**Kick-off: six-wheel all-terrain robot platform**

Regional civil protection authorities want a radio-controlled six-wheel base that carries cameras, gas sensors and tools where they won't send people. They buy by tender and keep vehicles for years, so their own workshops must be able to change a failed drive or a tyre with hand tools. We plan for 100 platforms a year. This is a mid-priced product: cost counts, but so does a machine that comes back from the field.

What it must do:
- Carry 91 kg of equipment on a flat plate that the user makes and fixes with M6 screws. The plate's seat may be no higher than 300 mm above level ground, and nothing may stand up through it.
- Drive at 1.3 m/s on level ground, with 1,500 W of rated motor output in total.
- Climb a 15° ramp 5 m long with full payload, and hold there if power fails.
- Turn on the spot.
- Drive for 1.5 hours on level ground per charge. Users have 24 V chargers, so the supply is 24 V.

Limits:
- It travels on a 1,200 x 800 mm pallet, with nothing overhanging.
- Four people lift it, so it weighs no more than 110 kg without payload.
- Ground clearance is at least 90 mm at the worst point.

It works outdoors in rain, mud and gravel. It doesn't wade.

Loss of the radio signal must stop it. An emergency stop must cut drive power, and must stay within reach when equipment is mounted.

The choice of processes and suppliers is open.

The designer's answer:

**What the ground asks of a wheel**

I take the platform at 97.5 kg, so it weighs 188.5 kg loaded. On 15° the wheels together need 188.5 x 9.81 x sin 15° x 0.167 = 80 N m at a tyre radius of 167 mm. Rolling resistance of 5 % adds about 15 N m.

On a hard crest one pair may carry everything: 188.5 x 9.81 / 2 = 925 N a wheel. If that pair slides sideways at a friction of 0.6, each tyre also takes 555 N at the ground.

**Turning without steered wheels**

A steered tyre of 334 mm diameter sweeps a circle of about 335 mm. Two of them side by side leave 130 mm of the pallet's 800 mm for a body. So the wheels stay fixed, and the machine steers by running its sides at different speeds.

The price is scrub. I set the middle axle 10 mm lower, so that on a hard floor the middle pair carries most of the load and the ends scrub lightly. On soft ground all six share the load, and a wheel slips at 0.6 x 308 N x 0.167 m = 31 N m. The drives must exceed that. The axles are 355 mm apart, which leaves 21 mm between tyres. There is no suspension; the tyres do that work.

**A motor at every wheel**

Two large motors with chains would need fewer parts. But the chains would run in grit and need tensioning, and one failure would stop a whole side. Six 250 W wheelchair gear motors give the 1,500 W, and each comes off alone.

Two spur stages, 60/9 and 69/11, reduce by 41.8. At 75 rpm the tyre runs at 1.31 m/s. Each wheel gets 26 N m rated, and 50 N m at the driver's limit of 27 A. The middle pair alone then gives 100 N m against the 95 N m of the ramp, and the end pair adds to it. The driver allows that current for ten seconds; 5 m at half speed takes under eight.

A spring brake of 1 N m on each armature holds 42 N m at its wheel. Two hold 84 N m against 80.

**Keeping the wheel close to its bearings**

The gearbox sits outside the wall and reaches into the rim, while the motor passes through the wall into the tub. The wheel's middle plane is then 78 mm from the wall and 37.5 mm beyond the outer bearing. The two bearings are 32.5 mm apart.

In the sideways skid the inner needle bearing carries (555 x 167 + 925 x 37.5) / 32.5 = 3.9 kN, and the outer 6205 carries 4.8 kN. Adding the full tooth force of 1.2 kN to each gives at most 5.2 and 6.1 kN, against static ratings of 9.7 and 7.8 kN. The 20 mm shaft sees about 112 N m at its shoulder, or 143 MPa, and about 102 N m where the keyway weakens it, or 160 MPa.

**A tub that fits under a low deck**

The body is an open tub, 894 x 376 mm, of 4.76 mm aluminium 5052: two side walls, a floor folded up into both ends, four cross ribs and two top rails. Steel 3 mm thick would weigh nearly twice as much per square metre, and would rust wherever gravel chips the coating.

The rails' upper faces are at 272 mm. To get there, the two 12 V 35 Ah lead-acid batteries lie on their sides, 130 mm high. Upright they are 160 mm high, and with clamp and nuts they would reach 300 mm before any deck. As laid, the clamp rods end at 270 mm, 2 mm under a flat plate. Lithium cells would save mass that the limit doesn't require, at a higher price.

Between the motors each wall has a window. A 30 mm post in its middle cuts the rail's free span from 255 to 112 mm. I estimate 40 MPa in the plates at standstill and 80 MPa in a 2 g bump, against a yield of about 190 MPa in the sheet. Beside the welds the heat leaves only about 90 MPa, so the margin there is thin. A loaded prototype must confirm this, at the welds above all.

**Wheels that open for a tyre change**

The tyre is a 13 x 5.00-6 with a tube. Its rim is split at the middle plane and held by five M8 bolts, so with the wheel off and the air out, two spanners open it for a tyre change. A steel hub, a sleeve welded to a 6.35 mm flange, carries the rim. A 6 mm key passes the torque: 50 N m at 10 mm radius is 5 kN, or 91 MPa on the key's straight flank. One M6 screw in the shaft's end holds the wheel.

**Power, stopping and weather**

Current runs from the batteries through a 120 A breaker, main switch and contactor to one driver board, and returns through a 150 A fuse on the front battery. Three motors share each of its two channels, each with its own fuse and current sensor. Six motors draw 84 A at rated load.

The latching stop button opens the line that feeds contactor and brakes. The button, breaker, switch and charge socket face out of the rear wall, 203 mm above the ground, below any deck. The receiver goes to neutral when the signal is lost.

The tub is open, with six 8 mm drains. The driver board sits under a folded hood, on a heat sink that passes heat to the floor.

The motor leads and the cable that links the batteries run in clips under the rails. The main feed runs low beside the batteries to the driver. No cable crosses a moving joint.

**Processes for a hundred a year**

The tub's plates are laser-cut, and the floor is bent four times. Tabs and slots place floor, walls and ribs for welding, and the tub is then powder coated. No piece of the tub needs its own die.

The 1,200 rim halves a year are spun over one former, because press tools would cost too much at this number. Both halves share a shape; the outer one gets a valve hole. Hub sleeves are turned, and reamed and broached after welding, which would otherwise distort the bore. Motors, tyres, batteries and switch gear are bought.

**Order of assembly and repair**

The coated tub gets its clips and the small fittings of the rear wall. The motors go in from outside, each with four M6 screws from inside. Heat sink, board and posts drop onto studs pressed into the floor, so none of the electrics is screwed from under the belly. Switch gear, harness and hood follow, then the batteries, with the link between them connected last. The wheels go on at the end.

**Against the brief**

- Payload 91 kg: bearings met against their static ratings; shaft, gearbox case, hub and tub to be tested.
- Deck seat: met, 272 mm level; one end rises to about 285 mm when the platform rocks onto its other end pair. Four M6 nuts, 336 x 804 mm apart. The end tyres rise 72 mm above the seat, so a plate that lies on it must be less than 400 mm wide. Whether that is enough must be asked of the buyer.
- Speed and power: met, 1,500 W, and 1.31 m/s at rated torque, of which level ground needs about a tenth.
- 24 V supply: met, two 12 V batteries in series.
- 15° ramp: if only the middle pair grips, torque and holding pass by just 5 %, on an estimated rolling resistance and the brakes' nominal torque. Both are to be tested with full payload, as are climbing speed and motor heating.
- Turning on the spot: to be tested. On soft ground the 31 N m a wheel is within the peak torque but above the rated 26 N m, so long turns may overheat the motors. The driver must limit the time above 14 A, by what the test shows.
- 1.5 hours: to be tested. At an estimated 15 A, 35 Ah gives 2.3 hours nominally, less at that rate of discharge.
- Pallet: met, 1,044 x 664 mm over the tyres' moulding whiskers.
- Mass: met, 97.5 kg.
- Clearance: 112 mm level and 101 mm when rocked onto an end pair, on unloaded tyres. That leaves 11 mm for their squash under full load, which must be measured before this counts as met.
- Stop and signal loss: met in the circuit; to be tested on the machine. The button stays within reach under a deck that ends at the rear wall; how far one may overhang is to be tried.
- Rain and mud: to be tested. The open tub collects dirt. A dropped spanner or wet dirt could short a battery at a bare terminal, so each of the twelve lugs has a rubber boot. But a short from the link to the rear battery's plus cable passes neither breaker nor fuse: that battery needs its own terminal fuse, which isn't in the model yet.
- Repair: tyres met. A front or rear motor may need driver or switch gear lifted out first; to be tried.
- Cost: not costed; suppliers' prices are needed before release.

One more point stays open: the brakes have no hand release, so a dead platform can't be pushed. Either the motors get brakes with a release lever, or the buyer agrees to carry it; we have yet to ask.

design.py (build123d, millimetres) builds the pieces and their assembly, and ends with product, the parts list, where each made piece names the folder of its shop programs. Its other words: bodies: what moves as one, the first standing still; joins: how the copies of a body hold; joints: a tree, each at 0 in the pose drawn; couples: gears, screws, belts and cables; rolls: how it runs on the floor; cables: drawn only; order: each copy with the way it comes from, and how far; show: about six seconds of the product at work; along: threaded on before the wire is fixed; carries: the load of its use; yearly: how many are made in a year; spec: the ratings, loads, sizes and flows of such a product; drives: what moves each axis; tools: tool points with their payload; unit: two parts of one bought reducer or screw. Part 1 of 3:

FILE: design.py
"""Six-wheel, skid-steered all-terrain platform: a welded aluminium tub on six direct gear motors.

x runs along the axles (left is +x), the front is at -y, and the middle tyres stand on z = 0.
"""
from copy import deepcopy
from math import acos, atan2, cos, degrees, hypot, pi, radians, sin, sqrt, tan

from build123d import *


# ---- Running gear
TYRE_R = 167
AXLE_PITCH = 355
MIDDLE_DROP = 10  # the middle pair stands lower, to ease turning on the spot
HALF_TRACK = 266
SIDES = {"left": 1, "right": -1}
STATIONS = {"front": -1, "middle": 0, "rear": 1}
WHEEL_ANGLES = {("left", "front"): (3, 20), ("left", "middle"): (14, 140), ("left", "rear"): (20, 250),
                ("right", "front"): (22, -69), ("right", "middle"): (24, 63), ("right", "rear"): (24, 88)}

# ---- Tyre; sections are (radius, distance from the middle plane)
LUGS = 13  # in each of the two rows
BEAD_R, BEAD_Z = 76.2, 41.25  # rim 3.25 x 6
SIDEWALL = [(89, 47), (107, 58), (126, 58)]
SIDE_RIB_R, SIDE_RIB_Z = 127, 59.5
CARCASS = [(129, 57), (140, 47), (148, 35), (157, 0)]
LUG_CROWN, LUG_SHOULDER = 9, (150, 57)
LUG_SWEEP = 14  # degrees from a lug's tip to the radius along which its plan is seen
LUG_PLAN = [(-44, 3), (-36, 10), (-13, -14), (15, -48), (18, -64), (1, -64), (-3, -49), (-24, -20)]  # (across, z)
HATCHES, HATCH_DEEP = 12, 0.6  # fine grooves on the face of each lug
BEAD_RIB, BEAD_RIB_D = (102, 55.6), 3
TYRE_INSIDE = [(86, 37), (104, 50), (124, 51), (139, 36), (148, 14), (148, 0)]
BEAD_TOE = 32
WHISKER_D, WHISKER_L, WHISKERS, WHISKER_RINGS = 1.1, 8, 18, [(98, 53), (118, 58)]
TUBE_WALL, TUBE_WELL = 1.5, (69, 8)
VALVE_BASE_D, VALVE_D, VALVE_CAP_D, VALVE_CAP_L = 11, 7.7, 9, 10  # bent stem TR87, drawn without its core and passage
VALVE_REACH, VALVE_BEND, VALVE_END = 11, 7, 38  # it stands 14 from the bead seat, so that an air chuck goes on

# ---- Split rim and hub, from the wheel's middle plane outward
RIM_T, RIM_BEND = 3.04, 9  # the web holds the beads together at 2.8 bar
RIM_WEB_R, RIM_CONE_Z, RIM_LIP_R, RIM_LIP_Z = 62, 24, 88, 44.5
BOLTS, BOLT_CIRCLE, BOLT_HOLE = 5, 98, 9
VALVE_HOLE = 11.5  # the 0.453 inch rim hole, which takes TR13 and TR87 stems
HUB_D, HUB_NOSE = 30, 34
HUB_SEAT_D, HUB_INNER_END = 34, -16
PILOT_D, PILOT_END, PILOT_CHAMFER, PILOT_PLAY = 39, 7, 2, 0.8
NOSE_BORE, NOSE_FLOOR = 26.5, 19
FLANGE_D, FLANGE_T, FLANGE_PLAY = 116, 6.35, 0.6
SHAFT_D, SHAFT_PLAY, SHAFT_FILLET = 20, 0.03, 1  # the gear motor's shaft
KEY_W, KEY_L, KEY_START, KEY_SEAT = 6, 28, -13, 3.5  # DIN 6885 A 6 x 6
KEYWAY_TOP = SHAFT_D / 2 + 2.8  # DIN 6885
SPACER_D, SPACER_L, SPACER_BORE, SPACER_EDGE = 29, 5, 20.2, 0.3
SPACER_RELIEF = 1  # its bore's chamfers clear the shaft's fillet
RETAINER_D, RETAINER_T = 25.5, FLANGE_T  # thick enough to bridge the bore under the screw's preload
LEAD_IN = 0.5

# ---- Tub
TUB_HALF_W, TUB_HALF_L, TUB_TOP, TUB_BOTTOM = 188, 447, 272, 112
PLATE_T = 4.76
WALL_TOP = TUB_TOP - PLATE_T
INSIDE_HALF_W = TUB_HALF_W - PLATE_T
WALL_CHAMFER = 50
WINDOW_START, WINDOW_SILL = 50, 205  # from each axle at the top edge
MULLION_W = 30  # carries the rail in the middle of each window
PAN_T, PAN_BEND = PLATE_T, 6
PAN_HALF_L, PAN_UNDERSIDE, PAN_CHAMFER = 437, 118, 46
FLOOR = PAN_UNDERSIDE + PAN_T
NOTCH_TOP, NOTCH_BOTTOM, NOTCH_SILL = 190, 160, 236
TAB_L, TAB_PLAY = 30, 0.3  # play on each side
RAIL_HALF_L, RAIL_W = 442, 42
GUSSET_W, GUSSET_START, GUSSET_END = 92, 365, 416
DECK_HOLE_X, DECK_HOLE_Y = 168, (-402, 402)  # in the corners, beyond the ends of the harness
DECK_HOLE, CLINCH_SHANK = 8.7, 0.9  # for M6 clinch nuts
CLIP_X, CLIP_Y, CLIP_HOLE, CLIP_HEAD = 169, (-297, -90, 90, 297), 2.9, 5.6
RIB_H, RIB_TAB_X = 25, 140
RIB_NOTCH_W, RIB_NOTCH_DEEP = 44, 14  # clears the terminals of a battery laid on its wrong side
EDGE_CLIP_X, CLIP_GRIP = 133, 0.04
DRAIN_D, DRAINS = 8, [(x, y) for x in (-160, 160) for y in (-280, 0, 280)]
LABEL_W, LABEL_H, LABEL_T, LABEL_X, LABEL_Z = 52, 24, 0.46, 124, 243
M5_HOLE, M6_HOLE = 5.5, 6.6

# ---- Gear motor; z runs outward from the wall's outer face, y up from the output shaft
MOTOR_D, MOTOR_RISE, MOTOR_PLAY = 100, 35, 0.8
CAN_START, CAN_END, CAP_END = -8, -56, -77
CAN_WALL, TIE_SCREW_R = 4, 41
FIELD_POLES, MAGNET_ARC = 4, 65  # ferrite arcs, each with its brush; the tie screws pass between them
MOTOR_SOCKET_R, MOTOR_SOCKET_Z, MOTOR_PLUG_L = 49, -51, 17.6
MOTOR_SCREWS = [(-48, -26), (48, -26), (-46, 72), (46, 72)]
CASE_SCREWS = [(-56, 2), (-33, -45), (33, -45), (56, -4), (-30, 64), (12, 76)]
CASE_DOWELS, DOWEL_D, DOWEL_L = [(-52, -13), (52, -15)], 6, 12
CASE_FLOOR, CASE_SPLIT, COVER_FLANGE, COVER_INSIDE, COVER_TOP, BOSS_END = 4, 14, 18, 33, 37, 56
NEEDLE_BEARING, WHEEL_BEARING = (16, 22, 12), (25, 52, 15)  # HK1612 and 6205
THRUST_D, THRUST_T, SEAL_D, SEAL_T = 29, 1, 40, 7
BRAKE_D, BRAKE_START, BRAKE_END = 66, -58.5, -72  # spring-applied, inside the end cap
BRAKE_DISC_D, BRAKE_DISC_Z, BRAKE_DISC_T, BRAKE_AIR = 58, -62.5, 2.5, 0.1  # drawn released
FIRST_STAGE = (1, 9, 60, 0.45)  # module, pinion, wheel, shift
SECOND_STAGE = (1.25, 11, 69, 0.35)
WHEEL_Z = HALF_TRACK - TUB_HALF_W
FIRST_SPAN, SECOND_SPAN = (m * (pinion + wheel) / 2 for m, pinion, wheel, _ in (FIRST_STAGE, SECOND_STAGE))
CLUSTER_Y = (SECOND_SPAN**2 - FIRST_SPAN**2 + MOTOR_RISE**2) / (2 * MOTOR_RISE)
CLUSTER = (sqrt(SECOND_SPAN**2 - CLUSTER_Y**2), CLUSTER_Y)
MOTOR_AXIS = (0, MOTOR_RISE)

# ---- Batteries (size U1, on their sides) and their clamps
BATTERY_L, BATTERY_W, BATTERY_H, BATTERY_Y = 195, 160, 130, 160  # BCI group U1
TERMINAL_X, TERMINAL_Z = 84, 108
POCKET_W, POCKET_H, POCKET_DEEP = 27, 36, 6
PAD_T, BATTERY_PLAY = 2, 5  # the ribs take cases up to 168 high
BATTERY_Z = FLOOR + PAD_T
RIB_Y = [end * BATTERY_Y + way * (BATTERY_W / 2 + BATTERY_PLAY + PAN_T / 2) for end in (-1, 1) for way in (-1, 1)]
BAR_L, BAR_W, BAR_T = 256, 19.05, 6.35
BAR_TOP = BATTERY_Z + BATTERY_H + BAR_T
ROD_X, ROD_L, ROD_TOP = 112, 137, TUB_TOP - 2  # rods and nuts stay under the deck
COUPLING_L = 18  # the nuts that stand on the floor and take the rods
TERMINAL_FUSE_H = 14

# ---- Front cover: a hood over the driver
SHEET_T, SHEET_BEND = 2.66, 3
COVER_L, COVER_W, COVER_Y, COVER_Z = 196, 116, -358, 249
COVER_H, COVER_REAR_H = 96, 70  # the cables leave under the rear skirt
COVER_GAP, COVER_RELIEF = 0.3, 1  # in the corners, and beyond each bend
POST_X = 85.5
POSTS = [(side * POST_X, y) for side in (-1, 1) for y in (-18, 46)]
POST_FLATS, POST_FACE_D = 8, 7.6
POST_M5, POST_M3 = (14, 18), (10, 13)  # depths of thread and of drill
COVER_HOLE, COVER_HEAD = 3.4, 6.72  # countersunk for ISO 10642 M3
POST_STUD_L, EAR_STUD_L = 45, 16

# ---- Motor driver, centred under the front cover
BOARD_L, BOARD_W, BOARD_R, BOARD_T, BOARD_HOLE, BOARD_STUD_HOLE = 184, 106, 3, 2, 3.2, 5.3
SINK_Y, SINK_W, SINK_H, SINK_BASE, SINK_FOOT = 18, 92, 24, 6, 12
FIN_T, FINS = 2.5, 6  # between each two feet
BOARD_SCREWS = [(0, -18), (0, 26)]
SINK_M3 = (9, 12)  # depths of thread and of drill
BOARD_GAP = 3
BOARD_Z = FLOOR + SINK_H + BOARD_GAP
BOARD_TOP = BOARD_Z + BOARD_T
POST_L = COVER_Z - SHEET_T - BOARD_TOP
GAP_PAD_L, GAP_PAD_W, GAP_PAD_X, GAP_PAD_Y = 56, 30, 37, -13
GAP_PAD_T = 3.5  # free; the board squeezes it by 14 %
SOCKET_X = {"front": 30, "rear": 50.5, "middle": 71}
SOCKET_Y, SOCKET_L, SOCKET_W, SOCKET_H, POLE_PITCH, POLE_HOLE = 41, 15, 15.6, 10, 7.2, 2.7
BRAKE_PIN_Y, BRAKE_PIN_PITCH, BRAKE_PIN_HOLE = 7, 3, 1  # the small poles of a motor socket
PLUG_L, PLUG_GRIP = 12, 0.04
POWER_TERMINAL_X, POWER_TERMINAL_Y, POWER_TERMINAL_W, POWER_TERMINAL_H = 11.5, 43, 16, 10
PINS, PIN_PITCH, PIN_HOLE = 6, 2.54, 1.5  # in each row of a power terminal
SIGNAL_SOCKET, SIGNAL_HEADER = (70, -4), (12.4, 5.8, 7)  # JST XH, 4 poles
CONTROL_SOCKET, CONTROL_HEADER = (84, -5), (7.9, 8.5, 10)  # JST VH, 2 poles
CONTROL_PITCH, CONTROL_HOLE = 3.96, 1.7

# ---- Switch gear: through the rear end wall, facing out, at (x, height above the ground)
PANEL_Z = 203
BREAKER, STOP_BUTTON, MAIN_SWITCH, CHARGE_SOCKET = ((x, PANEL_Z) for x in (-66, 0, 50, 92))
CHARGE_FUSE, CONTROL_FUSE, AERIAL = (120, 190), (146, 190), (168, 215)
LARGE_NECK, FUSE_NECK, AERIAL_NECK, NECK_PLAY = 22, 12, 6, 0.5
NECK_KEY_W, NECK_KEY_TOP = 3, 12.7  # the keyed 22 mm cut-out of IEC 60947-5-1
FUSE_FLAT = 5.2  # from the axis
BREAKER_FACE, BREAKER_SCREW_X, BREAKER_EAR_T = (32, 22), 30, 8
SWITCH_DEPTH, BUTTON_DEPTH, FUSE_DEPTH, AERIAL_DEPTH = 46, 32, 26, 14  # from the wall's outer face
BUTTON_H, AERIAL_STANDOFF, AERIAL_L = 34, 26, 47
POLE_X = 12  # half the distance between the power terminals of switch, breaker and contactor

# ---- Contactor in the middle bay, receiver on the left wall
CONTACTOR, CONTACTOR_LEDGE, COIL_X, CONTACTOR_SCREW_Y, EAR_T = (-20, 15), 16, 12, 31, 4
RECEIVER_Y, RECEIVER_Z, RECEIVER_L, RECEIVER_W, RECEIVER_H = 200, 180, 46, 26, 14
BOOT_D, BOOT_L, BOOT_H, BOOT_WALL = 20, 30, 11.5, 1.3
RUBBER_GRIP = 0.96  # boots and cap are stretched or squeezed by 4 %
LUG_T, LUG_L, LUG_BARREL = 1.5, 26, 9
TAG_T, TAG_L, TAG_BARREL = 0.8, 15, 3.6  # the thin wires' ring terminals

UP = (Align.CENTER, Align.CENTER, Align.MIN)
DOWN = (Align.CENTER, Align.CENTER, Align.MAX)


def axle_z(station):
    return TYRE_R + MIDDLE_DROP * abs(station)


def polar(r, angle):
    return r * cos(radians(angle)), r * sin(radians(angle))


def both_sides(points):
    """A half section that ends on the middle plane, continued by its mirror image."""
    return [*points, *[(r, -z) for r, z in points[-2::-1]]]


def arcs(points):
    """A chain of arcs, each through three of the points."""
    with BuildLine() as chain:
        for n in range(0, len(points) - 1, 2):
            ThreePointArc(*points[n:n + 3])
    return chain.line


def half_section(*points):
    """A face through (radius, z) points, to be revolved about z."""
    with BuildSketch(Plane.XZ) as section:
        with BuildLine():
            Polyline(*points, close=True)
        make_face()
    return section.sketch


def bent_section(plane, points, radius, thickness):
    """The section of a bent sheet, from the corners of its middle line."""
    with BuildSketch(plane) as section:
        with BuildLine():
            FilletPolyline(*points, radius=radius)
        trace(line_width=thickness)
    return section.sketch


def wrapped(z, circles):
    """The outline of a band drawn tight round (x, y, radius) circles that are listed anticlockwise."""
    tangents = []
    for (ax, ay, ar), (bx, by, br) in zip(circles, circles[1:] + circles[:1]):
        normal = degrees(atan2(by - ay, bx - ax) - acos((ar - br) / hypot(bx - ax, by - ay)))
        tangents.append((Vector(ax, ay) + Vector(polar(ar, normal)), Vector(bx, by) + Vector(polar(br, normal))))
    with BuildSketch(Plane.XY.offset(z)) as outline:
        with BuildLine():
            for (start, end), (following, _) in zip(tangents, tangents[1:] + tangents[:1]):
                Line(start, end)
                TangentArc(end, following, tangent=end - start)
        make_face()
    return outline.sketch


def gear_outline(z, module, teeth, shift):
    """Involute teeth of 20 degrees, one of them on +x."""
    pitch_r = module * teeth / 2
    base_r, root_r, tip_r = pitch_r * cos(radians(20)), pitch_r + module * (shift - 1.25), pitch_r + module * (shift + 0.9)

    def half_tooth(r):
        angle = acos(min(base_r / r, 1))
        on_pitch = (pi / 2 + 2 * shift * tan(radians(20)) - 0.08) / teeth
        return degrees(on_pitch + tan(radians(20)) - radians(20) - tan(angle) + angle)

    flank = (max(base_r, root_r), (max(base_r, root_r) + tip_r) / 2, tip_r)
    rising, falling = ([polar(r, way * half_tooth(r)) for r in flank] for way in (-1, 1))
    with BuildSketch() as tooth:
        with BuildLine():
            ThreePointArc(*rising)
            Line(rising[-1], falling[-1])
            ThreePointArc(*falling)
            Polyline(falling[0], *[polar(root_r - 0.3, way * half_tooth(flank[0])) for way in (1, -1)], rising[0])
        make_face()
    with BuildSketch(Plane.XY.offset(z)) as outline:
        Circle(root_r)
        with PolarLocations(0, teeth):
            add(tooth.sketch)
    return outline.sketch


def meshing_angle(angle, teeth, toward, mate_teeth):
    """The angle at which a gear's mate stands, if it lies in the direction toward."""
    return toward + 180 + (180 - teeth * (angle - toward)) / mate_teeth


# ---------------------------------------------------------------- Tub

def make_side_wall():
    """Flat: x along the tub, y the height above the ground."""
    with BuildPart() as wall:
        with BuildSketch() as outline:
            slope = WALL_TOP - WINDOW_SILL
            far = AXLE_PITCH - WINDOW_START
            half = [(TUB_HALF_L - WALL_CHAMFER, TUB_BOTTOM), (TUB_HALF_L, TUB_BOTTOM + WALL_CHAMFER), (TUB_HALF_L, WALL_TOP),
                    (far, WALL_TOP), (far - slope, WINDOW_SILL), (WINDOW_START + slope, WINDOW_SILL), (WINDOW_START, WALL_TOP)]
            Polygon(*half, *[(-x, y) for x, y in half[::-1]], align=None)
            with Locations(*[(end * AXLE_PITCH / 2, WALL_TOP) for end in (-1, 1)]):
                Rectangle(MULLION_W, slope, align=(Align.CENTER, Align.MAX))
            for height, radius in ((TUB_BOTTOM, 40), (TUB_BOTTOM + WALL_CHAMFER, 10), (WINDOW_SILL, 30)):
                fillet(outline.vertices().filter_by_position(Axis.Y, height - 0.1, height + 0.1), radius)
            for station in STATIONS.values():
                with Locations((station * AXLE_PITCH, axle_z(station))):
                    with Locations(MOTOR_AXIS):
                        Circle((MOTOR_D + MOTOR_PLAY) / 2, mode=Mode.SUBTRACT)
                    with Locations(*MOTOR_SCREWS):
                        Circle(M6_HOLE / 2, mode=Mode.SUBTRACT)
            with Locations(*[(end * BATTERY_Y, FLOOR - PAN_T / 2) for end in (-1, 1)]):
                Rectangle(TAB_L + 2 * TAB_PLAY, PAN_T + 2 * TAB_PLAY, mode=Mode.SUBTRACT)
        extrude(amount=PLATE_T)
    return wall.part


RODS = [(side * ROD_X, end * BATTERY_Y) for end in (-1, 1) for side in (-1, 1)]
POST_FEET = [(x, COVER_Y + y) for x, y in POSTS]
EARS = [(CONTACTOR[0] + COIL_X, CONTACTOR[1] + way * CONTACTOR_SCREW_Y) for way in (-1, 1)]
FLOOR_STUDS, STUD_D = POST_FEET + EARS, 5  # flush-head studs, so that the electrics are fitted from above
BREAKER_SCREWS = [(BREAKER[0] + way * BREAKER_SCREW_X, PANEL_Z) for way in (-1, 1)]


def floor_cutouts():
    with BuildSketch() as cutouts:
        with Locations(*DRAINS):
            Circle(DRAIN_D / 2)
        with Locations(*RODS):
            Circle(M6_HOLE / 2)
        with Locations(*[(side * RIB_TAB_X, y) for side in (-1, 1) for y in RIB_Y]):
            Rectangle(TAB_L + 2 * TAB_PLAY, PAN_T + 2 * TAB_PLAY)
    return cutouts.sketch


def rear_cutouts():
    """For the switch gear, with notches, flats or screw holes against turning; y is the height above the ground."""
    with BuildSketch() as cutouts:
        with Locations(STOP_BUTTON, MAIN_SWITCH, CHARGE_SOCKET):
            Circle((LARGE_NECK + NECK_PLAY) / 2)
            Rectangle(NECK_KEY_W + NECK_PLAY, NECK_KEY_TOP + NECK_PLAY / 2, align=(Align.CENTER, Align.MIN))
        with Locations(CHARGE_FUSE, CONTROL_FUSE):
            Circle((FUSE_NECK + NECK_PLAY) / 2)
            with Locations((0, FUSE_FLAT + NECK_PLAY / 2)):
                Rectangle(FUSE_NECK, 2, align=(Align.CENTER, Align.MIN), mode=Mode.SUBTRACT)
        with Locations(AERIAL):
            Circle((AERIAL_NECK + NECK_PLAY) / 2)
        with Locations(BREAKER):
            RectangleRounded(*[size + 2 * NECK_PLAY for size in BREAKER_FACE], 3)
        with Locations(*BREAKER_SCREWS):
            Circle(M5_HOLE / 2)
    return cutouts.sketch


def end_notch():
    """The notch of an end wall, hanging from the origin."""
    with BuildSketch() as notch:
        depth = WALL_TOP - NOTCH_SILL
        Polygon((-NOTCH_TOP / 2, 0), (-NOTCH_BOTTOM / 2, -depth), (NOTCH_BOTTOM / 2, -depth), (NOTCH_TOP / 2, 0), align=None)
        fillet(notch.vertices().group_by(Axis.Y)[0], 4)
    return notch.sketch


def make_floor_pan():
    """Floor, slopes and end walls of one sheet; z = 0 is the underside."""
    inset, height = PAN_T / 2, WALL_TOP - PAN_UNDERSIDE
    mitre = inset * tan(radians(22.5))
    half = [(PAN_HALF_L - PAN_CHAMFER - mitre, inset), (PAN_HALF_L - inset, PAN_CHAMFER + mitre), (PAN_HALF_L - inset, height)]
    with BuildPart() as pan:
        section = bent_section(Plane.YZ, [*[(-y, z) for y, z in half[::-1]], *half], PAN_BEND + inset, PAN_T)
        extrude(section, amount=INSIDE_HALF_W, both=True)
        with Locations(*[(0, end * BATTERY_Y) for end in (-1, 1)]):
            Box(2 * TUB_HALF_W, TAB_L, PAN_T, align=UP)
        extrude(floor_cutouts(), amount=PAN_T, mode=Mode.SUBTRACT)
        extrude(Plane.XZ.shift_origin((0, 0, height)) * end_notch(), amount=PAN_HALF_L + 1, both=True, mode=Mode.SUBTRACT)
        extrude(Pos(0, PAN_HALF_L, -PAN_UNDERSIDE) * (Plane.XZ * rear_cutouts()), amount=PAN_T, dir=(0, -1, 0), mode=Mode.SUBTRACT)
        with Locations(*FLOOR_STUDS):
            Hole(STUD_D / 2)
    return pan.part


def make_top_rail():
    """The left one, where it lies in plan."""
    inner, gusset = TUB_HALF_W - RAIL_W, TUB_HALF_W - GUSSET_W
    with BuildPart() as rail:
        with BuildSketch() as outline:
            half = [(TUB_HALF_W, RAIL_HALF_L), (gusset, RAIL_HALF_L), (gusset, GUSSET_END), (inner, GUSSET_START)]
            Polygon(*half, *[(x, -y) for x, y in half[::-1]], align=None)
            fillet(outline.vertices().group_by(Axis.X)[1], 20)
            fillet(outline.vertices().group_by(Axis.X)[0], 12)
        extrude(amount=PLATE_T)
        with Locations(*[(DECK_HOLE_X, y, PLATE_T) for y in DECK_HOLE_Y]):
            Hole(DECK_HOLE / 2)
        with Locations(*[(CLIP_X, y, PLATE_T) for y in CLIP_Y]):
            CounterSinkHole(CLIP_HOLE / 2, CLIP_HEAD / 2, counter_sink_angle=90)
    return rail.part


def make_cross_rib():
    """Stiffens the floor and keeps a battery from sliding; the corners clear the wall's weld."""
    with BuildPart() as rib:
        with BuildSketch() as outline:
            Rectangle(2 * INSIDE_HALF_W, RIB_H, align=(Align.CENTER, Align.MIN))
            chamfer(outline.vertices().group_by(Axis.Y)[0], 8)
            with Locations((-TERMINAL_X, RIB_H), (TERMINAL_X, RIB_H)):
                RectangleRounded(RIB_NOTCH_W, 2 * RIB_NOTCH_DEEP, 10, mode=Mode.SUBTRACT)
            with Locations((-RIB_TAB_X, 0), (RIB_TAB_X, 0)):
                Rectangle(TAB_L, PAN_T, align=(Align.CENTER, Align.MAX))
        extrude(amount=PAN_T)
    return rib.part


def make_rating_plate():
    with BuildPart() as plate:
        with BuildSketch():
            RectangleRounded(LABEL_W, LABEL_H, 1.5)
        extrude(amount=LABEL_T)
    return plate.part


def make_cable_clip():
    """Hangs under the rail, open to the leads along y."""
    with BuildPart() as clip:
        with BuildSketch(Plane.XZ):
            RectangleRounded(24, 18, 2, align=(Align.CENTER, Align.MAX))
            with Locations((0, -6)):
                RectangleRounded(20.5, 10.5, 1, align=(Align.CENTER, Align.MAX), mode=Mode.SUBTRACT)
        extrude(amount=4, both=True)
        Hole(1.25, 6)
    return clip.part


def make_edge_clip():
    """Grips the top of a rib, at z = 0, and holds the cables that cross it off its edge."""
    with BuildPart() as clip:
        with BuildSketch(Plane.XZ):
            RectangleRounded(23, 15, 4, align=(Align.CENTER, Align.MIN))
            with Locations((0, 2)):
                RectangleRounded(20, 11.5, 2.5, align=(Align.CENTER, Align.MIN), mode=Mode.SUBTRACT)
        extrude(amount=PAN_T / 2, both=True)
        with Locations((0, 0, 2)):
            Box(14, PAN_T + 4, 12, align=DOWN)
        Box(14, PAN_T - CLIP_GRIP, 10, align=DOWN, mode=Mode.SUBTRACT)
    return clip.part


# ---------------------------------------------------------------- Wheel

def make_tyre_lug():
    """One lug of the -z row, hatched, with two vent whiskers on its shoulder."""
    r, z = LUG_SHOULDER
    root = both_sides([(r - 3, max(z - 3, 0)) for r, z in CARCASS])
    with BuildPart() as lug:
        with BuildSketch(Plane.YZ.offset(110)):
            Polygon(*LUG_PLAN, align=None)
        extrude(amount=60, dir=(1, 0, 0))
        with BuildSketch(Plane.XZ):
            with BuildLine():
                crown = TangentArc((TYRE_R, -LUG_CROWN), (r, -z), tangent=(0, -1))
                Polyline((r, -z), (139, -SIDE_RIB_Z - 0.5), (SIDE_RIB_R + 0.5, 0.5 - SIDE_RIB_Z), *root[:1:-1], (TYRE_R, root[2][1]), (TYRE_R, -LUG_CROWN))
            make_face()
            with Locations(*[crown @ (n / (HATCHES + 2.5)) for n in range(1, HATCHES + 1)]):
                Circle(HATCH_DEEP, mode=Mode.SUBTRACT)
        revolve(axis=Axis.Z, mode=Mode.INTERSECT)
        for inset, across in ((3, 4), (7, 12)):
            with Locations(Pos(r - inset, across, 2 - z) * Rot(Y=155)):
                Box(WHISKER_D, WHISKER_D, WHISKER_L + 2, align=UP)
    return lug.part


def make_tyre():
    """About z; the chevrons point toward falling angles, and a tip of the -z row lies on +x."""
    lug = make_tyre_lug().solid()
    rows = (lug, lug.mirror(Plane.XY))
    with BuildPart() as tyre:
        with BuildSketch(Plane.XZ):
            with BuildLine():
                bead = [TYRE_INSIDE[0], (BEAD_R, BEAD_TOE), (BEAD_R, BEAD_Z - 6), (BEAD_R + 6, BEAD_Z), (RIM_LIP_R + 1, BEAD_Z), SIDEWALL[0]]
                rib = [SIDEWALL[-1], (SIDE_RIB_R - 0.5, SIDE_RIB_Z), (SIDE_RIB_R + 1.5, SIDE_RIB_Z), CARCASS[0]]
                for way in (1, -1):
                    Polyline(*[(r, way * z) for r, z in bead])
                    ThreePointArc(*[(r, way * z) for r, z in SIDEWALL])
                    Polyline(*[(r, way * z) for r, z in rib])
                add(arcs(both_sides(CARCASS)))
                Polyline(*both_sides(TYRE_INSIDE))
            make_face()
            with Locations(*[(BEAD_RIB[0], way * BEAD_RIB[1]) for way in (1, -1)]):
                Circle(BEAD_RIB_D / 2)
        revolve(axis=Axis.Z)
        add([deepcopy(rows[n % 2]).rotate(Axis.Z, LUG_SWEEP + n * 180 / LUGS) for n in range(2 * LUGS)])
        with PolarLocations(0, WHISKERS, start_angle=5):
            with Locations(*[face * Pos(r, r / 8 * n, z) for face in (Location(), Rot(X=180)) for n, (r, z) in enumerate(WHISKER_RINGS)]):
                Box(WHISKER_D, WHISKER_D, WHISKER_L, align=UP)
    return tyre.part


def make_inner_tube():
    with BuildPart() as tube:
        with BuildSketch(Plane.XZ):
            for inset, mode in ((0.3, Mode.ADD), (TUBE_WALL + 0.3, Mode.SUBTRACT)):
                crown = [(r - inset * (r > SIDEWALL[1][0]), max(z - inset, 0)) for r, z in TYRE_INSIDE]
                well = [crown[0], (BEAD_R + 0.5 + inset, BEAD_TOE - inset), (BEAD_R + 0.5 + inset, 22 - inset),
                        (TUBE_WELL[0] + inset, TUBE_WELL[1] - inset), (TUBE_WELL[0] + inset, 0)]
                with BuildLine():
                    Polyline(*both_sides(crown))
                    Polyline(*both_sides(well))
                make_face(mode=mode)
        revolve(axis=Axis.Z)
        seat = valve_seat()
        knee = seat.origin + seat.z_dir * VALVE_REACH
        with BuildLine() as stem:
            FilletPolyline(seat.origin, knee, (knee.X, 0, VALVE_END - VALVE_CAP_L), radius=VALVE_BEND)
        with BuildSketch(seat):
            Circle(VALVE_D / 2)
        sweep(path=stem.line)
        with Locations(seat):
            Cylinder(VALVE_BASE_D / 2, 8.4)
        with Locations((knee.X, 0, VALVE_END)):
            Cylinder(VALVE_CAP_D / 2, VALVE_CAP_L, align=DOWN)
    return tube.part


def rim_middle_line():
    """Corners of the middle of a rim half's wall: web, cone, bead seat, flange and lip."""
    inset = RIM_T / 2
    return [((PILOT_D + PILOT_PLAY) / 2, inset), (RIM_WEB_R, inset), (BEAD_R - inset, RIM_CONE_Z),
            (BEAD_R - inset, BEAD_Z + inset), (RIM_LIP_R - 2.5, BEAD_Z + inset), (RIM_LIP_R, RIM_LIP_Z)]


def valve_seat():
    """The middle of the rim's cone, with z square to it and pointing into the dish."""
    start, end = (Vector(r, 0, z) for r, z in rim_middle_line()[1:3])
    return Plane((start + end) / 2, x_dir=(0, 1, 0), z_dir=(end - start).cross(Vector(0, 1, 0)))


def make_inner_rim_half():
    with BuildPart() as rim:
        revolve(bent_section(Plane.XZ, rim_middle_line(), RIM_BEND - RIM_T / 2, RIM_T), Axis.Z)
        with PolarLocations(BOLT_CIRCLE / 2, BOLTS, start_angle=180 / BOLTS):
            Hole(BOLT_HOLE / 2)
    return rim.part


def make_outer_rim_half():
    with BuildPart() as rim:
        add(make_inner_rim_half())
        with Locations(valve_seat()):
            Hole(VALVE_HOLE / 2, RIM_T)
    return rim.part


def make_hub_sleeve():
    """Keyed to the shaft; its collar locates the flange and pilots the rim."""
    r, seat, bore, c = HUB_D / 2, HUB_SEAT_D / 2, SHAFT_D / 2, LEAD_IN
    with BuildPart() as sleeve:
        revolve(half_section((bore + c, HUB_INNER_END), (seat - c, HUB_INNER_END), (seat, HUB_INNER_END + c), (seat, -RIM_T),
                             (PILOT_D / 2, -RIM_T), (PILOT_D / 2, PILOT_END - PILOT_CHAMFER), (PILOT_D / 2 - PILOT_CHAMFER, PILOT_END),
                             (r, PILOT_END), (r, HUB_NOSE - c), (r - c, HUB_NOSE), (NOSE_BORE / 2 + c, HUB_NOSE), (NOSE_BORE / 2, HUB_NOSE - c),
                             (NOSE_BORE / 2, NOSE_FLOOR), (bore, NOSE_FLOOR), (bore, HUB_INNER_END + c)), Axis.Z)
        with BuildSketch(Plane.XY.offset(HUB_INNER_END)):
            Rectangle(KEYWAY_TOP, KEY_W, align=(Align.MIN, Align.CENTER))
        extrude(amount=HUB_NOSE - HUB_INNER_END, mode=Mode.SUBTRACT)
    return sleeve.part


def make_hub_flange():
    with BuildPart() as flange:
        with BuildSketch():
            Circle(FLANGE_D / 2)
            Circle((HUB_SEAT_D + FLANGE_PLAY) / 2, mode=Mode.SUBTRACT)
            with PolarLocations(BOLT_CIRCLE / 2, BOLTS, start_angle=180 / BOLTS):
                Circle(BOLT_HOLE / 2, mode=Mode.SUBTRACT)
        extrude(amount=FLANGE_T)
    return flange.part


def make_hub_spacer():
    with BuildPart() as spacer:
        Cylinder(SPACER_D / 2, SPACER_L, align=UP)
        Hole(SPACER_BORE / 2)
        chamfer(spacer.edges().filter_by(GeomType.CIRCLE).group_by(SortBy.RADIUS)[-1], SPACER_EDGE)
        chamfer(spacer.edges().filter_by(GeomType.CIRCLE).group_by(SortBy.RADIUS)[0], SPACER_RELIEF)
    return spacer.part


def make_retaining_washer():
    with BuildPart() as washer:
        Cylinder(RETAINER_D / 2, RETAINER_T, align=UP)
        Hole(M6_HOLE / 2)
    return washer.part


def make_shaft_key():
    with BuildPart() as key:
        with BuildSketch(Plane.YZ.offset(SHAFT_D / 2 - KEY_SEAT)):
            with Locations((0, KEY_START + KEY_L / 2)):
                SlotOverall(KEY_L, KEY_W, rotation=90)
        extrude(amount=KEY_W)
    return key.part


# ---------------------------------------------------------------- Gear motor (one bought unit)

def case_outline(z):
    (low_left, low_right, high_left, high_right), (left, bottom_left, bottom_right, *_) = MOTOR_SCREWS, CASE_SCREWS
    return wrapped(z, [(*bottom_left, 7), (*bottom_right, 7), (*low_right, 8), (*CLUSTER, 37), (*high_right, 8), (*MOTOR_AXIS, MOTOR_D / 2 + 2),
                       (*high_left, 8), (*left, 7), (*low_left, 8)])


def make_gearbox_case():
    """Its spigot pilots in the wall and is the motor's front end shield."""
    with BuildPart() as case:
        extrude(case_outline(0), amount=CASE_SPLIT)
        with Locations(MOTOR_AXIS):
            Cylinder(MOTOR_D / 2, -CAN_START, align=DOWN)
            Cylinder(MOTOR_D / 2 - CAN_WALL, 2 - CAN_START, align=DOWN)
        extrude(wrapped(CASE_FLOOR, [(0, 0, 46), (*CLUSTER, 32)]), amount=CASE_SPLIT, mode=Mode.SUBTRACT)
        with Locations((0, 0, CASE_FLOOR)):
            Cylinder(17.5, CASE_SPLIT - CASE_FLOOR, align=UP)
        with Locations((0, 0, CASE_SPLIT)):
            Hole(NEEDLE_BEARING[1] / 2, NEEDLE_BEARING[2])
        with Locations((*CLUSTER, CASE_FLOOR)):
            Hole(9.5, 6)
            Hole(6, 7)
        with Locations(MOTOR_AXIS):
            Hole(9)
            Cylinder(13, 2 - CAN_START, align=DOWN, mode=Mode.SUBTRACT)
            with Locations((0, -TIE_SCREW_R), (0, TIE_SCREW_R)):
                Cylinder(2.5, 2 - CAN_START, align=DOWN, mode=Mode.SUBTRACT)
        with Locations(*MOTOR_SCREWS):
            Hole(3)
        with Locations(*[(x, y, CASE_SPLIT) for x, y in CASE_SCREWS]):
            Hole(2.5, 11)
        with Locations(*[(x, y, CASE_SPLIT) for x, y in CASE_DOWELS]):
            Hole(DOWEL_D / 2, DOWEL_L - COVER_FLANGE + CASE_SPLIT)
    return case.part


def make_gearbox_cover():
    """Dowelled to the case, and domed over the output gear, so that it reaches into the rim."""
    with BuildPart() as cover:
        extrude(case_outline(CASE_SPLIT), amount=COVER_FLANGE - CASE_SPLIT)
        extrude(wrapped(COVER_FLANGE, [(0, 0, 50), (*CLUSTER, 14)]), amount=COVER_TOP - COVER_FLANGE)
        fillet(cover.edges().group_by(Axis.Z)[-1], 2)
        with Locations((0, 0, COVER_INSIDE)):
            Cylinder(32, BOSS_END - COVER_INSIDE, align=UP)
            with Locations(CLUSTER):
                Cylinder(12, 9, align=UP)
        extrude(wrapped(CASE_SPLIT, [(0, 0, 46), (*CLUSTER, 10)]), amount=COVER_INSIDE - CASE_SPLIT, mode=Mode.SUBTRACT)
        with Locations((0, 0, COVER_INSIDE)):
            Cylinder(WHEEL_BEARING[1] / 2, WHEEL_BEARING[2], align=UP, mode=Mode.SUBTRACT)
            Cylinder(SEAL_D / 2, BOSS_END, align=UP, mode=Mode.SUBTRACT)
            with Locations(CLUSTER):
                Cylinder(9.5, 6, align=UP, mode=Mode.SUBTRACT)
                Cylinder(6, 7, align=UP, mode=Mode.SUBTRACT)
        with Locations(*CASE_SCREWS):
            Hole(M5_HOLE / 2)
        with Locations(*CASE_DOWELS):
            Hole(DOWEL_D / 2)
    return cover.part


def make_output_shaft():
    """Its collar runs between the thrust washer and the wheel bearing."""
    module, _, teeth, shift = SECOND_STAGE
    shoulder, end, r = WHEEL_Z + HUB_INNER_END - SPACER_L, WHEEL_Z + NOSE_FLOOR - 1, (SHAFT_D - SHAFT_PLAY) / 2
    journal, seat = NEEDLE_BEARING[0] / 2, WHEEL_BEARING[0] / 2
    start, collar = CASE_SPLIT - NEEDLE_BEARING[2] + 0.5, CASE_SPLIT + THRUST_T
    with BuildPart() as shaft:
        revolve(half_section((0, start), (journal, start), (journal, collar), (seat + 3, collar), (seat + 3, COVER_INSIDE), (seat, COVER_INSIDE),
                             (seat, shoulder), (r, shoulder), (r, end - LEAD_IN), (r - LEAD_IN, end), (3, end), (3, end - 18), (0, end - 18)), Axis.Z)
        fillet(shaft.edges().filter_by_position(Axis.Z, shoulder - 0.1, shoulder + 0.1).sort_by(SortBy.RADIUS)[0], SHAFT_FILLET)
        extrude(gear_outline(collar, module, teeth, -shift), amount=COVER_INSIDE - 1 - collar)
        revolve(half_section((17, 23), (36, 23), (37, COVER_INSIDE), (16, COVER_INSIDE)), Axis.Z, mode=Mode.SUBTRACT)
        with Locations((0, 0, WHEEL_Z)):
            add(make_shaft_key(), mode=Mode.SUBTRACT)
    return shaft.part


def make_cluster_gear():
    with BuildPart() as cluster:
        revolve(half_section((0, CASE_FLOOR - 6), (3, CASE_FLOOR - 6), (3, CASE_FLOOR), (4.5, CASE_FLOOR), (4.5, COVER_INSIDE),
                             (3, COVER_INSIDE), (3, COVER_INSIDE + 6), (0, COVER_INSIDE + 6)), Axis.Z)
        module, _, teeth, shift = FIRST_STAGE
        extrude(gear_outline(5, module, teeth, -shift), amount=8)
        module, teeth, _, shift = SECOND_STAGE
        extrude(gear_outline(13, module, teeth, shift), amount=COVER_INSIDE - 13.5)
    return cluster.part


def make_armature():
    """Shaft with its pinion, laminated stack, whose slots a lap winding fills up to their mouths, winding heads, commutator and the brake's square hub."""
    module, teeth, _, shift = FIRST_STAGE
    with BuildPart() as armature:
        revolve(half_section((0, -74), (4, -74), (4, -67), (5, -67), (5, -57), (12, -57), (12, -49), (26, -49), (32, -44),
                             (32, -16), (26, -11), (7, -11), (7, -8), (5, -8), (5, 4.5), (0, 4.5)), Axis.Z)
        with BuildSketch(Plane.XY.offset(-44)):
            Circle(37)
            with PolarLocations(37, 16):
                Rectangle(6, 2.5, mode=Mode.SUBTRACT)
        extrude(amount=28)
        extrude(gear_outline(4.5, module, teeth, shift), amount=9)
        with Locations((0, 0, BRAKE_DISC_Z + BRAKE_DISC_T / 2)):
            Box(12, 12, BRAKE_DISC_T + 2)
    return armature.part


def make_brake_body():
    """Magnet, pressure plate and counter plate; coil and springs lie inside."""
    r, disc = BRAKE_D / 2, BRAKE_DISC_D / 2 + 0.5
    low, high = BRAKE_DISC_Z - BRAKE_AIR, BRAKE_DISC_Z + BRAKE_DISC_T + BRAKE_AIR
    with BuildPart() as brake:
        revolve(half_section((15, BRAKE_END), (r, BRAKE_END), (r, BRAKE_START), (15, BRAKE_START), (15, high), (disc, high), (disc, low), (15, low)), Axis.Z)
    return brake.part


def make_brake_disc():
    with BuildPart() as disc:
        with BuildSketch(Plane.XY.offset(BRAKE_DISC_Z)):
            Circle(BRAKE_DISC_D / 2)
            Rectangle(12, 12, mode=Mode.SUBTRACT)
        extrude(amount=BRAKE_DISC_T)
    return disc.part


def make_motor_can():
    with BuildPart() as can:
        with Locations((0, 0, CAN_END)):
            Cylinder(MOTOR_D / 2, CAN_START - CAN_END, align=UP)
        Hole(MOTOR_D / 2 - CAN_WALL)
        with Locations((MOTOR_D / 2, 0, MOTOR_SOCKET_Z)):
            Box(12, 18, 2 * (MOTOR_SOCKET_Z - CAN_END), mode=Mode.SUBTRACT)
    return can.part


def make_field_magnet():
    with BuildPart() as magnet:
        revolve(half_section((37.6, -45), (MOTOR_D / 2 - CAN_WALL, -45), (MOTOR_D / 2 - CAN_WALL, -13), (37.6, -13)), Axis.Z, MAGNET_ARC)
    return magnet.part


def make_brush_holder():
    """Plate with a brush box for each pole, their carbons, and the keyed socket for motor and brake."""
    with BuildPart() as holder:
        with BuildSketch(Plane.XY.offset(CAN_END)):
            Circle(MOTOR_D / 2 - CAN_WALL)
            Circle(16, mode=Mode.SUBTRACT)
            with Locations((0, -TIE_SCREW_R), (0, TIE_SCREW_R)):
                Circle(2.75, mode=Mode.SUBTRACT)
        extrude(amount=2)
        with PolarLocations(24, FIELD_POLES, start_angle=180 / FIELD_POLES):
            with Locations((0, 0, CAN_END)):
                Box(16, 11, 6, align=UP)
            with Locations((-8, 0, CAN_END + 1)):
                Box(7.8, 8, 4, align=UP)
        with Locations((MOTOR_SOCKET_R - 5.5, 0, MOTOR_SOCKET_Z)):
            Box(11, 18, 2 * (MOTOR_SOCKET_Z - CAN_END))
        with BuildSketch(Plane.YZ.offset(MOTOR_SOCKET_R)):
            with Locations((-4, MOTOR_SOCKET_Z)):
                Circle(2)
            with Locations((4, MOTOR_SOCKET_Z)):
                Circle(2.5)
            with Locations((0, MOTOR_SOCKET_Z - 3), (0, MOTOR_SOCKET_Z + 3)):
                Circle(0.75)
        extrude(amount=-8, mode=Mode.SUBTRACT)
    return holder.part


def make_motor_end_cap():
    r = MOTOR_D / 2
    with BuildPart() as cap:
        revolve(half_section((0, CAP_END), (17, CAP_END), (19, -75), (34, -75), (36, -72), (r - 6, -72), (r - 4, -70), (r - 4, -65), (r - 1, -64),
                             (r, -63), (r, CAN_END), (r - 7, CAN_END), (r - 7, -68), (BRAKE_D / 2, -68), (BRAKE_D / 2, BRAKE_END), (14.5, BRAKE_END),
                             (14.5, -67), (11, -67), (11, -74), (7, -74), (7, -74.5), (0, -74.5)), Axis.Z)
        with Locations((0, -TIE_SCREW_R, CAN_END), (0, TIE_SCREW_R, CAN_END)):
            Cylinder(5, 14, align=DOWN)
            Hole(2.75)
        with Locations((0, -TIE_SCREW_R, -70), (0, TIE_SCREW_R, -70)):
            Cylinder(4.5, 3, align=DOWN, mode=Mode.SUBTRACT)
    return cap.part


def make_sealed_bearing(bore, outside, width):
    inner, outer, step = bore / 2 + 0.02, outside / 2, (outside - bore) / 8
    with BuildPart() as bearing:
        revolve(half_section((inner, 0), (inner + step, 0), (inner + step, 0.4), (outer - step, 0.4), (outer - step, 0), (outer, 0),
                             (outer, width), (outer - step, width), (outer - step, width - 0.4), (inner + step, width - 0.4),
                             (inner + step, width), (inner, width)), Axis.Z)
    return bearing.part


def make_needle_bearing():
    bore, outside, width = NEEDLE_BEARING
    with BuildPart() as bearing:
        Cylinder(outside / 2, width, align=UP)
        Hole(bore / 2 + 0.02)
    return bearing.part


def make_lip_seal():
    lip, rim = WHEEL_BEARING[0] / 2, SEAL_D / 2
    with BuildPart() as seal:
        revolve(half_section((rim, 0), (rim, SEAL_T), (lip + 1, SEAL_T), (lip + 0.02, 1.5), (lip + 1.5, 0.5), (lip + 2.5, SEAL_T - 1.5),
                             (rim - 1.5, SEAL_T - 1.5), (rim - 1.5, 0)), Axis.Z)
    return seal.part


def make_motor_plug():
    """Right-angle plug, keyed by pins of two sizes, which point to -z; the leads leave along y."""
    with BuildPart() as plug:
        Box(9.8, MOTOR_PLUG_L, 10, align=UP)
        fillet(plug.edges().filter_by(Axis.Y), 1.5)
        for y, r in ((-4, 2), (4, 2.5)):
            with Locations((0, y)):
                Cylinder(r + PLUG_GRIP / 2, 7, align=DOWN)
        with Locations((-3, 0), (3, 0)):
            Cylinder(0.75, 7, align=DOWN)  # the brake's pins
    return plug.part


# ---------------------------------------------------------------- Batteries and cover

def make_battery():
    """Lying on its side, the lid toward -y and the plus terminal toward +x."""
    face = -BATTERY_W / 2
    with BuildPart() as battery:
        Box(BATTERY_L, BATTERY_W, BATTERY_H, align=UP)
        fillet(battery.edges().filter_by(Axis.Y), 3)
        with BuildSketch(Plane.XZ.offset(-face - 24)):  # the lid's seam
            with Locations((0, BATTERY_H / 2)):
                Rectangle(BATTERY_L, BATTERY_H)
                RectangleRounded(BATTERY_L - 2, BATTERY_H - 2, 2, mode=Mode.SUBTRACT)
        extrude(amount=1.5, mode=Mode.SUBTRACT)
        with BuildSketch(Plane.XZ.offset(-face)):
            with Locations(*[(side * (BATTERY_L - POCKET_W) / 2, BATTERY_H - POCKET_H / 2) for side in (-1, 1)]):
                Rectangle(POCKET_W, POCKET_H)
            with Locations((0, 100)):
                RectangleRounded(84, 48, 18)  # the well of the folding handle
                RectangleRounded(64, 28, 9, mode=Mode.SUBTRACT)
        extrude(amount=-POCKET_DEEP, mode=Mode.SUBTRACT)
        with BuildSketch(Plane.XZ.offset(-face)):
            with Locations((-52, 96), (52, 96)):
                Rectangle(3, 60)
            with Locations((0, 40)):
                RectangleRounded(170, 30, 3)  # the vent strip
        extrude(amount=-1.5, mode=Mode.SUBTRACT)
    return battery.part


def make_terminal_seal():
    """The resin pad round a battery terminal, which stands on z = 0."""
    with BuildPart() as seal:
        with Locations((0, BATTERY_H - POCKET_H / 2 - TERMINAL_Z)):
            Box(POCKET_W - 2, POCKET_H - 2, 2, align=UP)
        Hole(8)
    return seal.part


def make_battery_terminal():
    with BuildPart() as terminal:
        Cylinder(8, POCKET_DEEP + 2, align=UP)
        Hole(2.5)
    return terminal.part


def make_terminal_fuse():
    """Screws into a battery's terminal, and takes the lug on its other face."""
    with BuildPart() as fuse:
        with BuildSketch():
            RegularPolygon(9.5, 6, major_radius=False)
        extrude(amount=TERMINAL_FUSE_H)
        Cylinder(2.5, 7, align=DOWN)
        with Locations((0, 0, TERMINAL_FUSE_H)):
            Hole(2.5, 9)
    return fuse.part


def make_battery_pad():
    with BuildPart() as pad:
        with BuildSketch():
            RectangleRounded(BATTERY_L - 10, BATTERY_W - 10, 5)
        extrude(amount=PAD_T)
    return pad.part


def make_hold_down_bar():
    with BuildPart() as bar:
        Box(BAR_L, BAR_W, BAR_T, align=UP)
        with Locations((-ROD_X, 0), (ROD_X, 0)):
            Hole(M6_HOLE / 2)
    return bar.part


def cover_skirts():
    """Each skirt's turn from the rear, the distance of its outer face from the middle, its width and its depth."""
    return [(0, COVER_W / 2, COVER_L, COVER_REAR_H), (180, COVER_W / 2, COVER_L, COVER_H),
            (90, COVER_L / 2, COVER_W, COVER_H), (270, COVER_L / 2, COVER_W, COVER_H)]


def make_bay_cover():
    """A top with four folded skirts that meet in the corners; z = 0 is its upper face."""
    inset, corner = SHEET_T / 2, SHEET_T + SHEET_BEND
    with BuildPart() as cover:
        for turn, reach, width, depth in cover_skirts():
            section = bent_section(Plane.YZ.rotated((0, 0, turn)), [(0, -inset), (reach - inset, -inset), (reach - inset, -depth)], SHEET_BEND + inset, SHEET_T)
            extrude(section, amount=width / 2 - corner, both=True)
            with Locations(Rot(Z=turn) * Pos(0, reach - inset, -depth)):
                Box(width - 2 * (SHEET_T + COVER_GAP), SHEET_T, depth - corner - COVER_RELIEF, align=UP)
        with Locations(*POSTS):
            CounterSinkHole(COVER_HOLE / 2, COVER_HEAD / 2, counter_sink_angle=90)
    return cover.part


def make_cover_post():
    """Screws onto a floor stud, where it clamps board and heat sink, and carries the cover."""
    r = POST_FACE_D / 2
    with BuildPart() as post:
        with BuildSketch():
            RegularPolygon(POST_FLATS / 2, 6, major_radius=False)
        extrude(amount=POST_L)
        revolve(half_section((0, 0), (r, 0), (r + 2, 2), (r + 2, POST_L - 2), (r, POST_L), (0, POST_L)), Axis.Z, mode=Mode.INTERSECT)
        for end, (depth, drilled), d, core in ((Rot(X=180), POST_M5, 5, 4.2), (Pos(Z=POST_L), POST_M3, 3, 2.5)):
            with Locations(end):
                Hole(d / 2, depth)
                Hole(core / 2, drilled)
    return post.part


# ---------------------------------------------------------------- Electrics

def sink_section():
    """Three feet and two rows of fins under a flat base."""
    pitch = (POST_X - SINK_FOOT + FIN_T) / (FINS + 1)
    with BuildSketch() as section:
        with Locations((0, SINK_H)):
            Rectangle(2 * POST_X + SINK_FOOT, SINK_BASE, align=(Align.CENTER, Align.MAX))
            with GridLocations(POST_X, 0, 3, 1):
                Rectangle(SINK_FOOT, SINK_H, align=(Align.CENTER, Align.MAX))
            with Locations((-POST_X / 2, 0), (POST_X / 2, 0)), GridLocations(pitch, 0, FINS, 1):
                Rectangle(FIN_T, SINK_H - 2, align=(Align.CENTER, Align.MAX))
    return section.sketch


def make_heat_sink():
    """Its feet pass the heat on to the floor; the origin lies under the middle of the board."""
    with BuildPart() as sink:
        extrude(Plane.XZ.offset(-SINK_Y) * sink_section(), amount=SINK_W / 2, both=True)
        with Locations(*[(x, y, SINK_H) for x, y in BOARD_SCREWS]):
            Hole(1.5, SINK_M3[0])
            Hole(1.25, SINK_M3[1])
        with Locations(*POSTS):
            Hole(M5_HOLE / 2)
    return sink.part

def make_driver_board():
    with BuildPart() as board:
        with BuildSketch():
            RectangleRounded(BOARD_L, BOARD_W, BOARD_R)
            with Locations(*BOARD_SCREWS):
                Circle(BOARD_HOLE / 2, mode=Mode.SUBTRACT)
            with Locations(*POSTS):
                Circle(BOARD_STUD_HOLE / 2, mode=Mode.SUBTRACT)
            with Locations(*[(side * x, SOCKET_Y) for side in SIDES.values() for x in SOCKET_X.values()]):
                with GridLocations(POLE_PITCH, 0, 2, 1):
                    Circle(POLE_HOLE / 2, mode=Mode.SUBTRACT)
                with Locations((0, BRAKE_PIN_Y)), GridLocations(BRAKE_PIN_PITCH, 0, 2, 1):
                    Circle(BRAKE_PIN_HOLE / 2, mode=Mode.SUBTRACT)
            with Locations(*[(side * POWER_TERMINAL_X, POWER_TERMINAL_Y) for side in SIDES.values()]), GridLocations(PIN_PITCH, PIN_PITCH, PINS, PINS):
                Circle(PIN_HOLE / 2, mode=Mode.SUBTRACT)
            with Locations(CONTROL_SOCKET), GridLocations(CONTROL_PITCH, 0, 2, 1):
                Circle(CONTROL_HOLE / 2, mode=Mode.SUBTRACT)
        extrude(amount=BOARD_T)
    return board.part


def make_gap_pad():
    with BuildPart() as pad:
        Box(GAP_PAD_L, GAP_PAD_W, GAP_PAD_T, align=UP)
    return pad.part


def keyed_nose(y, grip=0):
    """The plug's outline, with two corners cut off at one pole."""
    with BuildSketch(Plane.XZ.offset(-y)) as nose:
        with Locations((0, SOCKET_H / 2)):
            Rectangle(SOCKET_W - 2, SOCKET_H - 2 + grip)
        chamfer(nose.vertices().group_by(Axis.X)[0], 1.8)
    return nose.sketch


def make_motor_socket():
    """Stands on the board over its pins, the mouth toward +y."""
    with BuildPart() as socket:
        Box(SOCKET_W, SOCKET_L, SOCKET_H, align=(Align.CENTER, Align.MIN, Align.MIN))
        extrude(keyed_nose(SOCKET_L), amount=8, mode=Mode.SUBTRACT)
    return socket.part


def make_driver_plug():
    with BuildPart() as plug:
        with Locations((0, SOCKET_L)):
            Box(SOCKET_W, PLUG_L, SOCKET_H, align=(Align.CENTER, Align.MIN, Align.MIN))
        fillet(plug.edges().filter_by(Axis.Y), 1.5)
        extrude(keyed_nose(SOCKET_L, PLUG_GRIP), amount=7.5)
    return plug.part


def make_power_terminal():
    with BuildPart() as terminal:
        Box(POWER_TERMINAL_W, POWER_TERMINAL_W, POWER_TERMINAL_H, align=UP)
        Hole(2.5)
    return terminal.part


def make_header(length, width, height):
    """An upright board socket with a slot for its plug's key."""
    with BuildPart() as socket:
        Box(length, width, height, align=UP)
        with Locations((0, 0, 2)):
            Box(length - 1.6, width - 1.6, height, align=UP, mode=Mode.SUBTRACT)
            with Locations((length / 4, width / 2)):
                Box(1.5, 2, height, align=UP, mode=Mode.SUBTRACT)
    return socket.part


def make_header_plug(length, width, height):
    with BuildPart() as plug:
        Box(length - 1.6 + PLUG_GRIP, width - 1.6, height + 1, align=UP)
        with Locations((length / 4, width / 2 - 0.5)):
            Box(1.5, 1, height + 1, align=UP)
    return plug.part


def make_ring_lug():
    """The ring lies on z = 0, the barrel points to +x."""
    with BuildPart() as lug:
        with BuildSketch():
            with Locations((4.5, 0)):
                SlotOverall(20, 11)
            Circle(2.65, mode=Mode.SUBTRACT)
        extrude(amount=LUG_T)
        with BuildSketch(Plane.YZ.offset(LUG_L)):
            with Locations((0, LUG_BARREL / 2)):
                Circle(LUG_BARREL / 2)
        extrude(amount=10 - LUG_L)
    return lug.part


def make_wire_tag():
    """Lies on a lug's ring; the barrel points to +x."""
    with BuildPart() as tag:
        with BuildSketch():
            Circle(4.5)
            Rectangle(TAG_L - 4, 2, align=(Align.MIN, Align.CENTER))
            Circle(2.65, mode=Mode.SUBTRACT)
        extrude(amount=TAG_T)
        with BuildSketch(Plane.YZ.offset(TAG_L)):
            with Locations((0, TAG_BARREL / 2 + 0.1)):
                Circle(TAG_BARREL / 2)
        extrude(amount=-7)
    return tag.part


def make_lug_sleeve():
    """Heat-shrink over the barrel and the start of the cable."""
    with BuildPart() as sleeve:
        with BuildSketch(Plane.YZ.offset(LUG_L + 8)):
            with Locations((0, LUG_BARREL / 2)):
                Circle(LUG_BARREL / 2 + 0.6)
                Circle(LUG_BARREL / 2, mode=Mode.SUBTRACT)
        extrude(amount=-19)
    return sleeve.part


def make_terminal_boot():
    """Grips the head of a terminal screw, and covers the lug as far as its sleeve; a thin wire leaves by a slit at either side."""
    tunnel, along = LUG_BARREL + 2.6, (Align.MIN, Align.CENTER, Align.MIN)
    with BuildPart() as boot:
        Cylinder(BOOT_D / 2, BOOT_H, align=UP)
        Box(BOOT_L, tunnel + 2 * BOOT_WALL, BOOT_H, align=along)
        fillet(boot.edges().group_by(Axis.Z)[-1], 1)
        Cylinder(BOOT_D / 2 - BOOT_WALL, 4.3, align=UP, mode=Mode.SUBTRACT)
        with BuildSketch():
            RegularPolygon(4 * RUBBER_GRIP, 6, major_radius=False)
        extrude(amount=8, mode=Mode.SUBTRACT)
        with Locations((6.5, 0)):
            Box(BOOT_L, tunnel, BOOT_H - BOOT_WALL, align=along, mode=Mode.SUBTRACT)
        with Locations((0, -BOOT_D / 2), (0, BOOT_D / 2)):
            Box(TAG_BARREL + 0.4, 6, LUG_T + TAG_BARREL + 0.4, align=UP, mode=Mode.SUBTRACT)
    return boot.part


def neck_key():
    """The nose on a 22 mm neck, inside the wall's thickness; z = 0 is the wall's outer face."""
    with BuildSketch(Plane.XY.offset(-PAN_T / 2)) as key:
        with Locations((0, NECK_KEY_TOP)):
            Rectangle(NECK_KEY_W, 2.4, align=(Align.CENTER, Align.MAX))
    return key.sketch


def make_main_switch():
    """Comes from inside; z = 0 is the wall's outer face."""
    with BuildPart() as switch:
        revolve(half_section((0, 2 - SWITCH_DEPTH), (20, 2 - SWITCH_DEPTH), (22, -PAN_T), (LARGE_NECK / 2, -PAN_T),
                             (LARGE_NECK / 2, 7), (0, 7)), Axis.Z)
        extrude(neck_key(), amount=2, both=True)
        with Locations((0, 0, 7)):
            Box(20, 6, 15, align=UP)
        with Locations((-POLE_X, 0, -SWITCH_DEPTH), (POLE_X, 0, -SWITCH_DEPTH)):
            Cylinder(7, 2, align=UP)
            Cylinder(2.5, 10, align=UP, mode=Mode.SUBTRACT)
    return switch.part


def make_stop_button():
    with BuildPart() as button:
        r = LARGE_NECK / 2
        revolve(half_section((0, -BUTTON_DEPTH), (r - 1, -BUTTON_DEPTH), (r, -16), (r, 0), (14.5, 0), (14.5, 12), (9, 12), (9, 21),
                             (20, 21), (20, 27), (14, BUTTON_H - 2), (0, BUTTON_H)), Axis.Z)
        extrude(neck_key(), amount=2, both=True)
    return button.part


def make_charge_socket():
    with BuildPart() as socket:
        r = LARGE_NECK / 2
        revolve(half_section((0, -BUTTON_DEPTH), (r - 1, -BUTTON_DEPTH), (r, -16), (r, 0), (14, 0), (14, 3), (9.6, 3), (9.6, -14),
                             (7.9, -14), (7.9, 1), (0, 1)), Axis.Z)
        extrude(neck_key(), amount=2, both=True)
        with Locations((0, 0, 1)), PolarLocations(4, 3, angular_range=270):
            Hole(1.2, 12)
    return socket.part


def make_socket_cap():
    """Plugs the charge socket; the tab is for a finger."""
    r = 9.6 / RUBBER_GRIP
    with BuildPart() as cap:
        revolve(half_section((0, 3), (8, 3), (8, -3), (r, -3), (r, 3), (14, 3), (14, 6), (0, 6)), Axis.Z)
        with Locations((0, -16, 6)):
            Box(10, 10, 2, align=DOWN)
    return cap.part


def make_fuse_holder():
    with BuildPart() as holder:
        r = FUSE_NECK / 2
        revolve(half_section((0, -FUSE_DEPTH), (r - 1, -FUSE_DEPTH), (r, -12), (r, 0), (8, 0), (8, 3), (6, 3), (6, 10), (0, 10)), Axis.Z)
        with Locations((0, FUSE_FLAT + 1)):
            Box(FUSE_NECK, 2, FUSE_DEPTH, align=DOWN, mode=Mode.SUBTRACT)
    return holder.part


def make_breaker():
    """Comes from inside, its face through the wall; z = 0 is the wall's outer face."""
    with BuildPart() as breaker:
        with Locations((0, 0, -PAN_T)):
            Box(74, 48, BREAKER_EAR_T, align=DOWN)
            Box(44, 44, SWITCH_DEPTH - 2 - PAN_T, align=DOWN)
            Box(*BREAKER_FACE, PAN_T + 1, align=UP)
        fillet(breaker.edges().filter_by(Axis.Z), 3)
        Box(18, 6, 7, align=UP)  # reset lever
        with Locations((-POLE_X, 0, -SWITCH_DEPTH), (POLE_X, 0, -SWITCH_DEPTH)):
            Cylinder(6, 2, align=UP)
            Cylinder(2.5, 10, align=UP, mode=Mode.SUBTRACT)
        with Locations((-BREAKER_SCREW_X, 0), (BREAKER_SCREW_X, 0)):
            Hole(2.5)
    return breaker.part
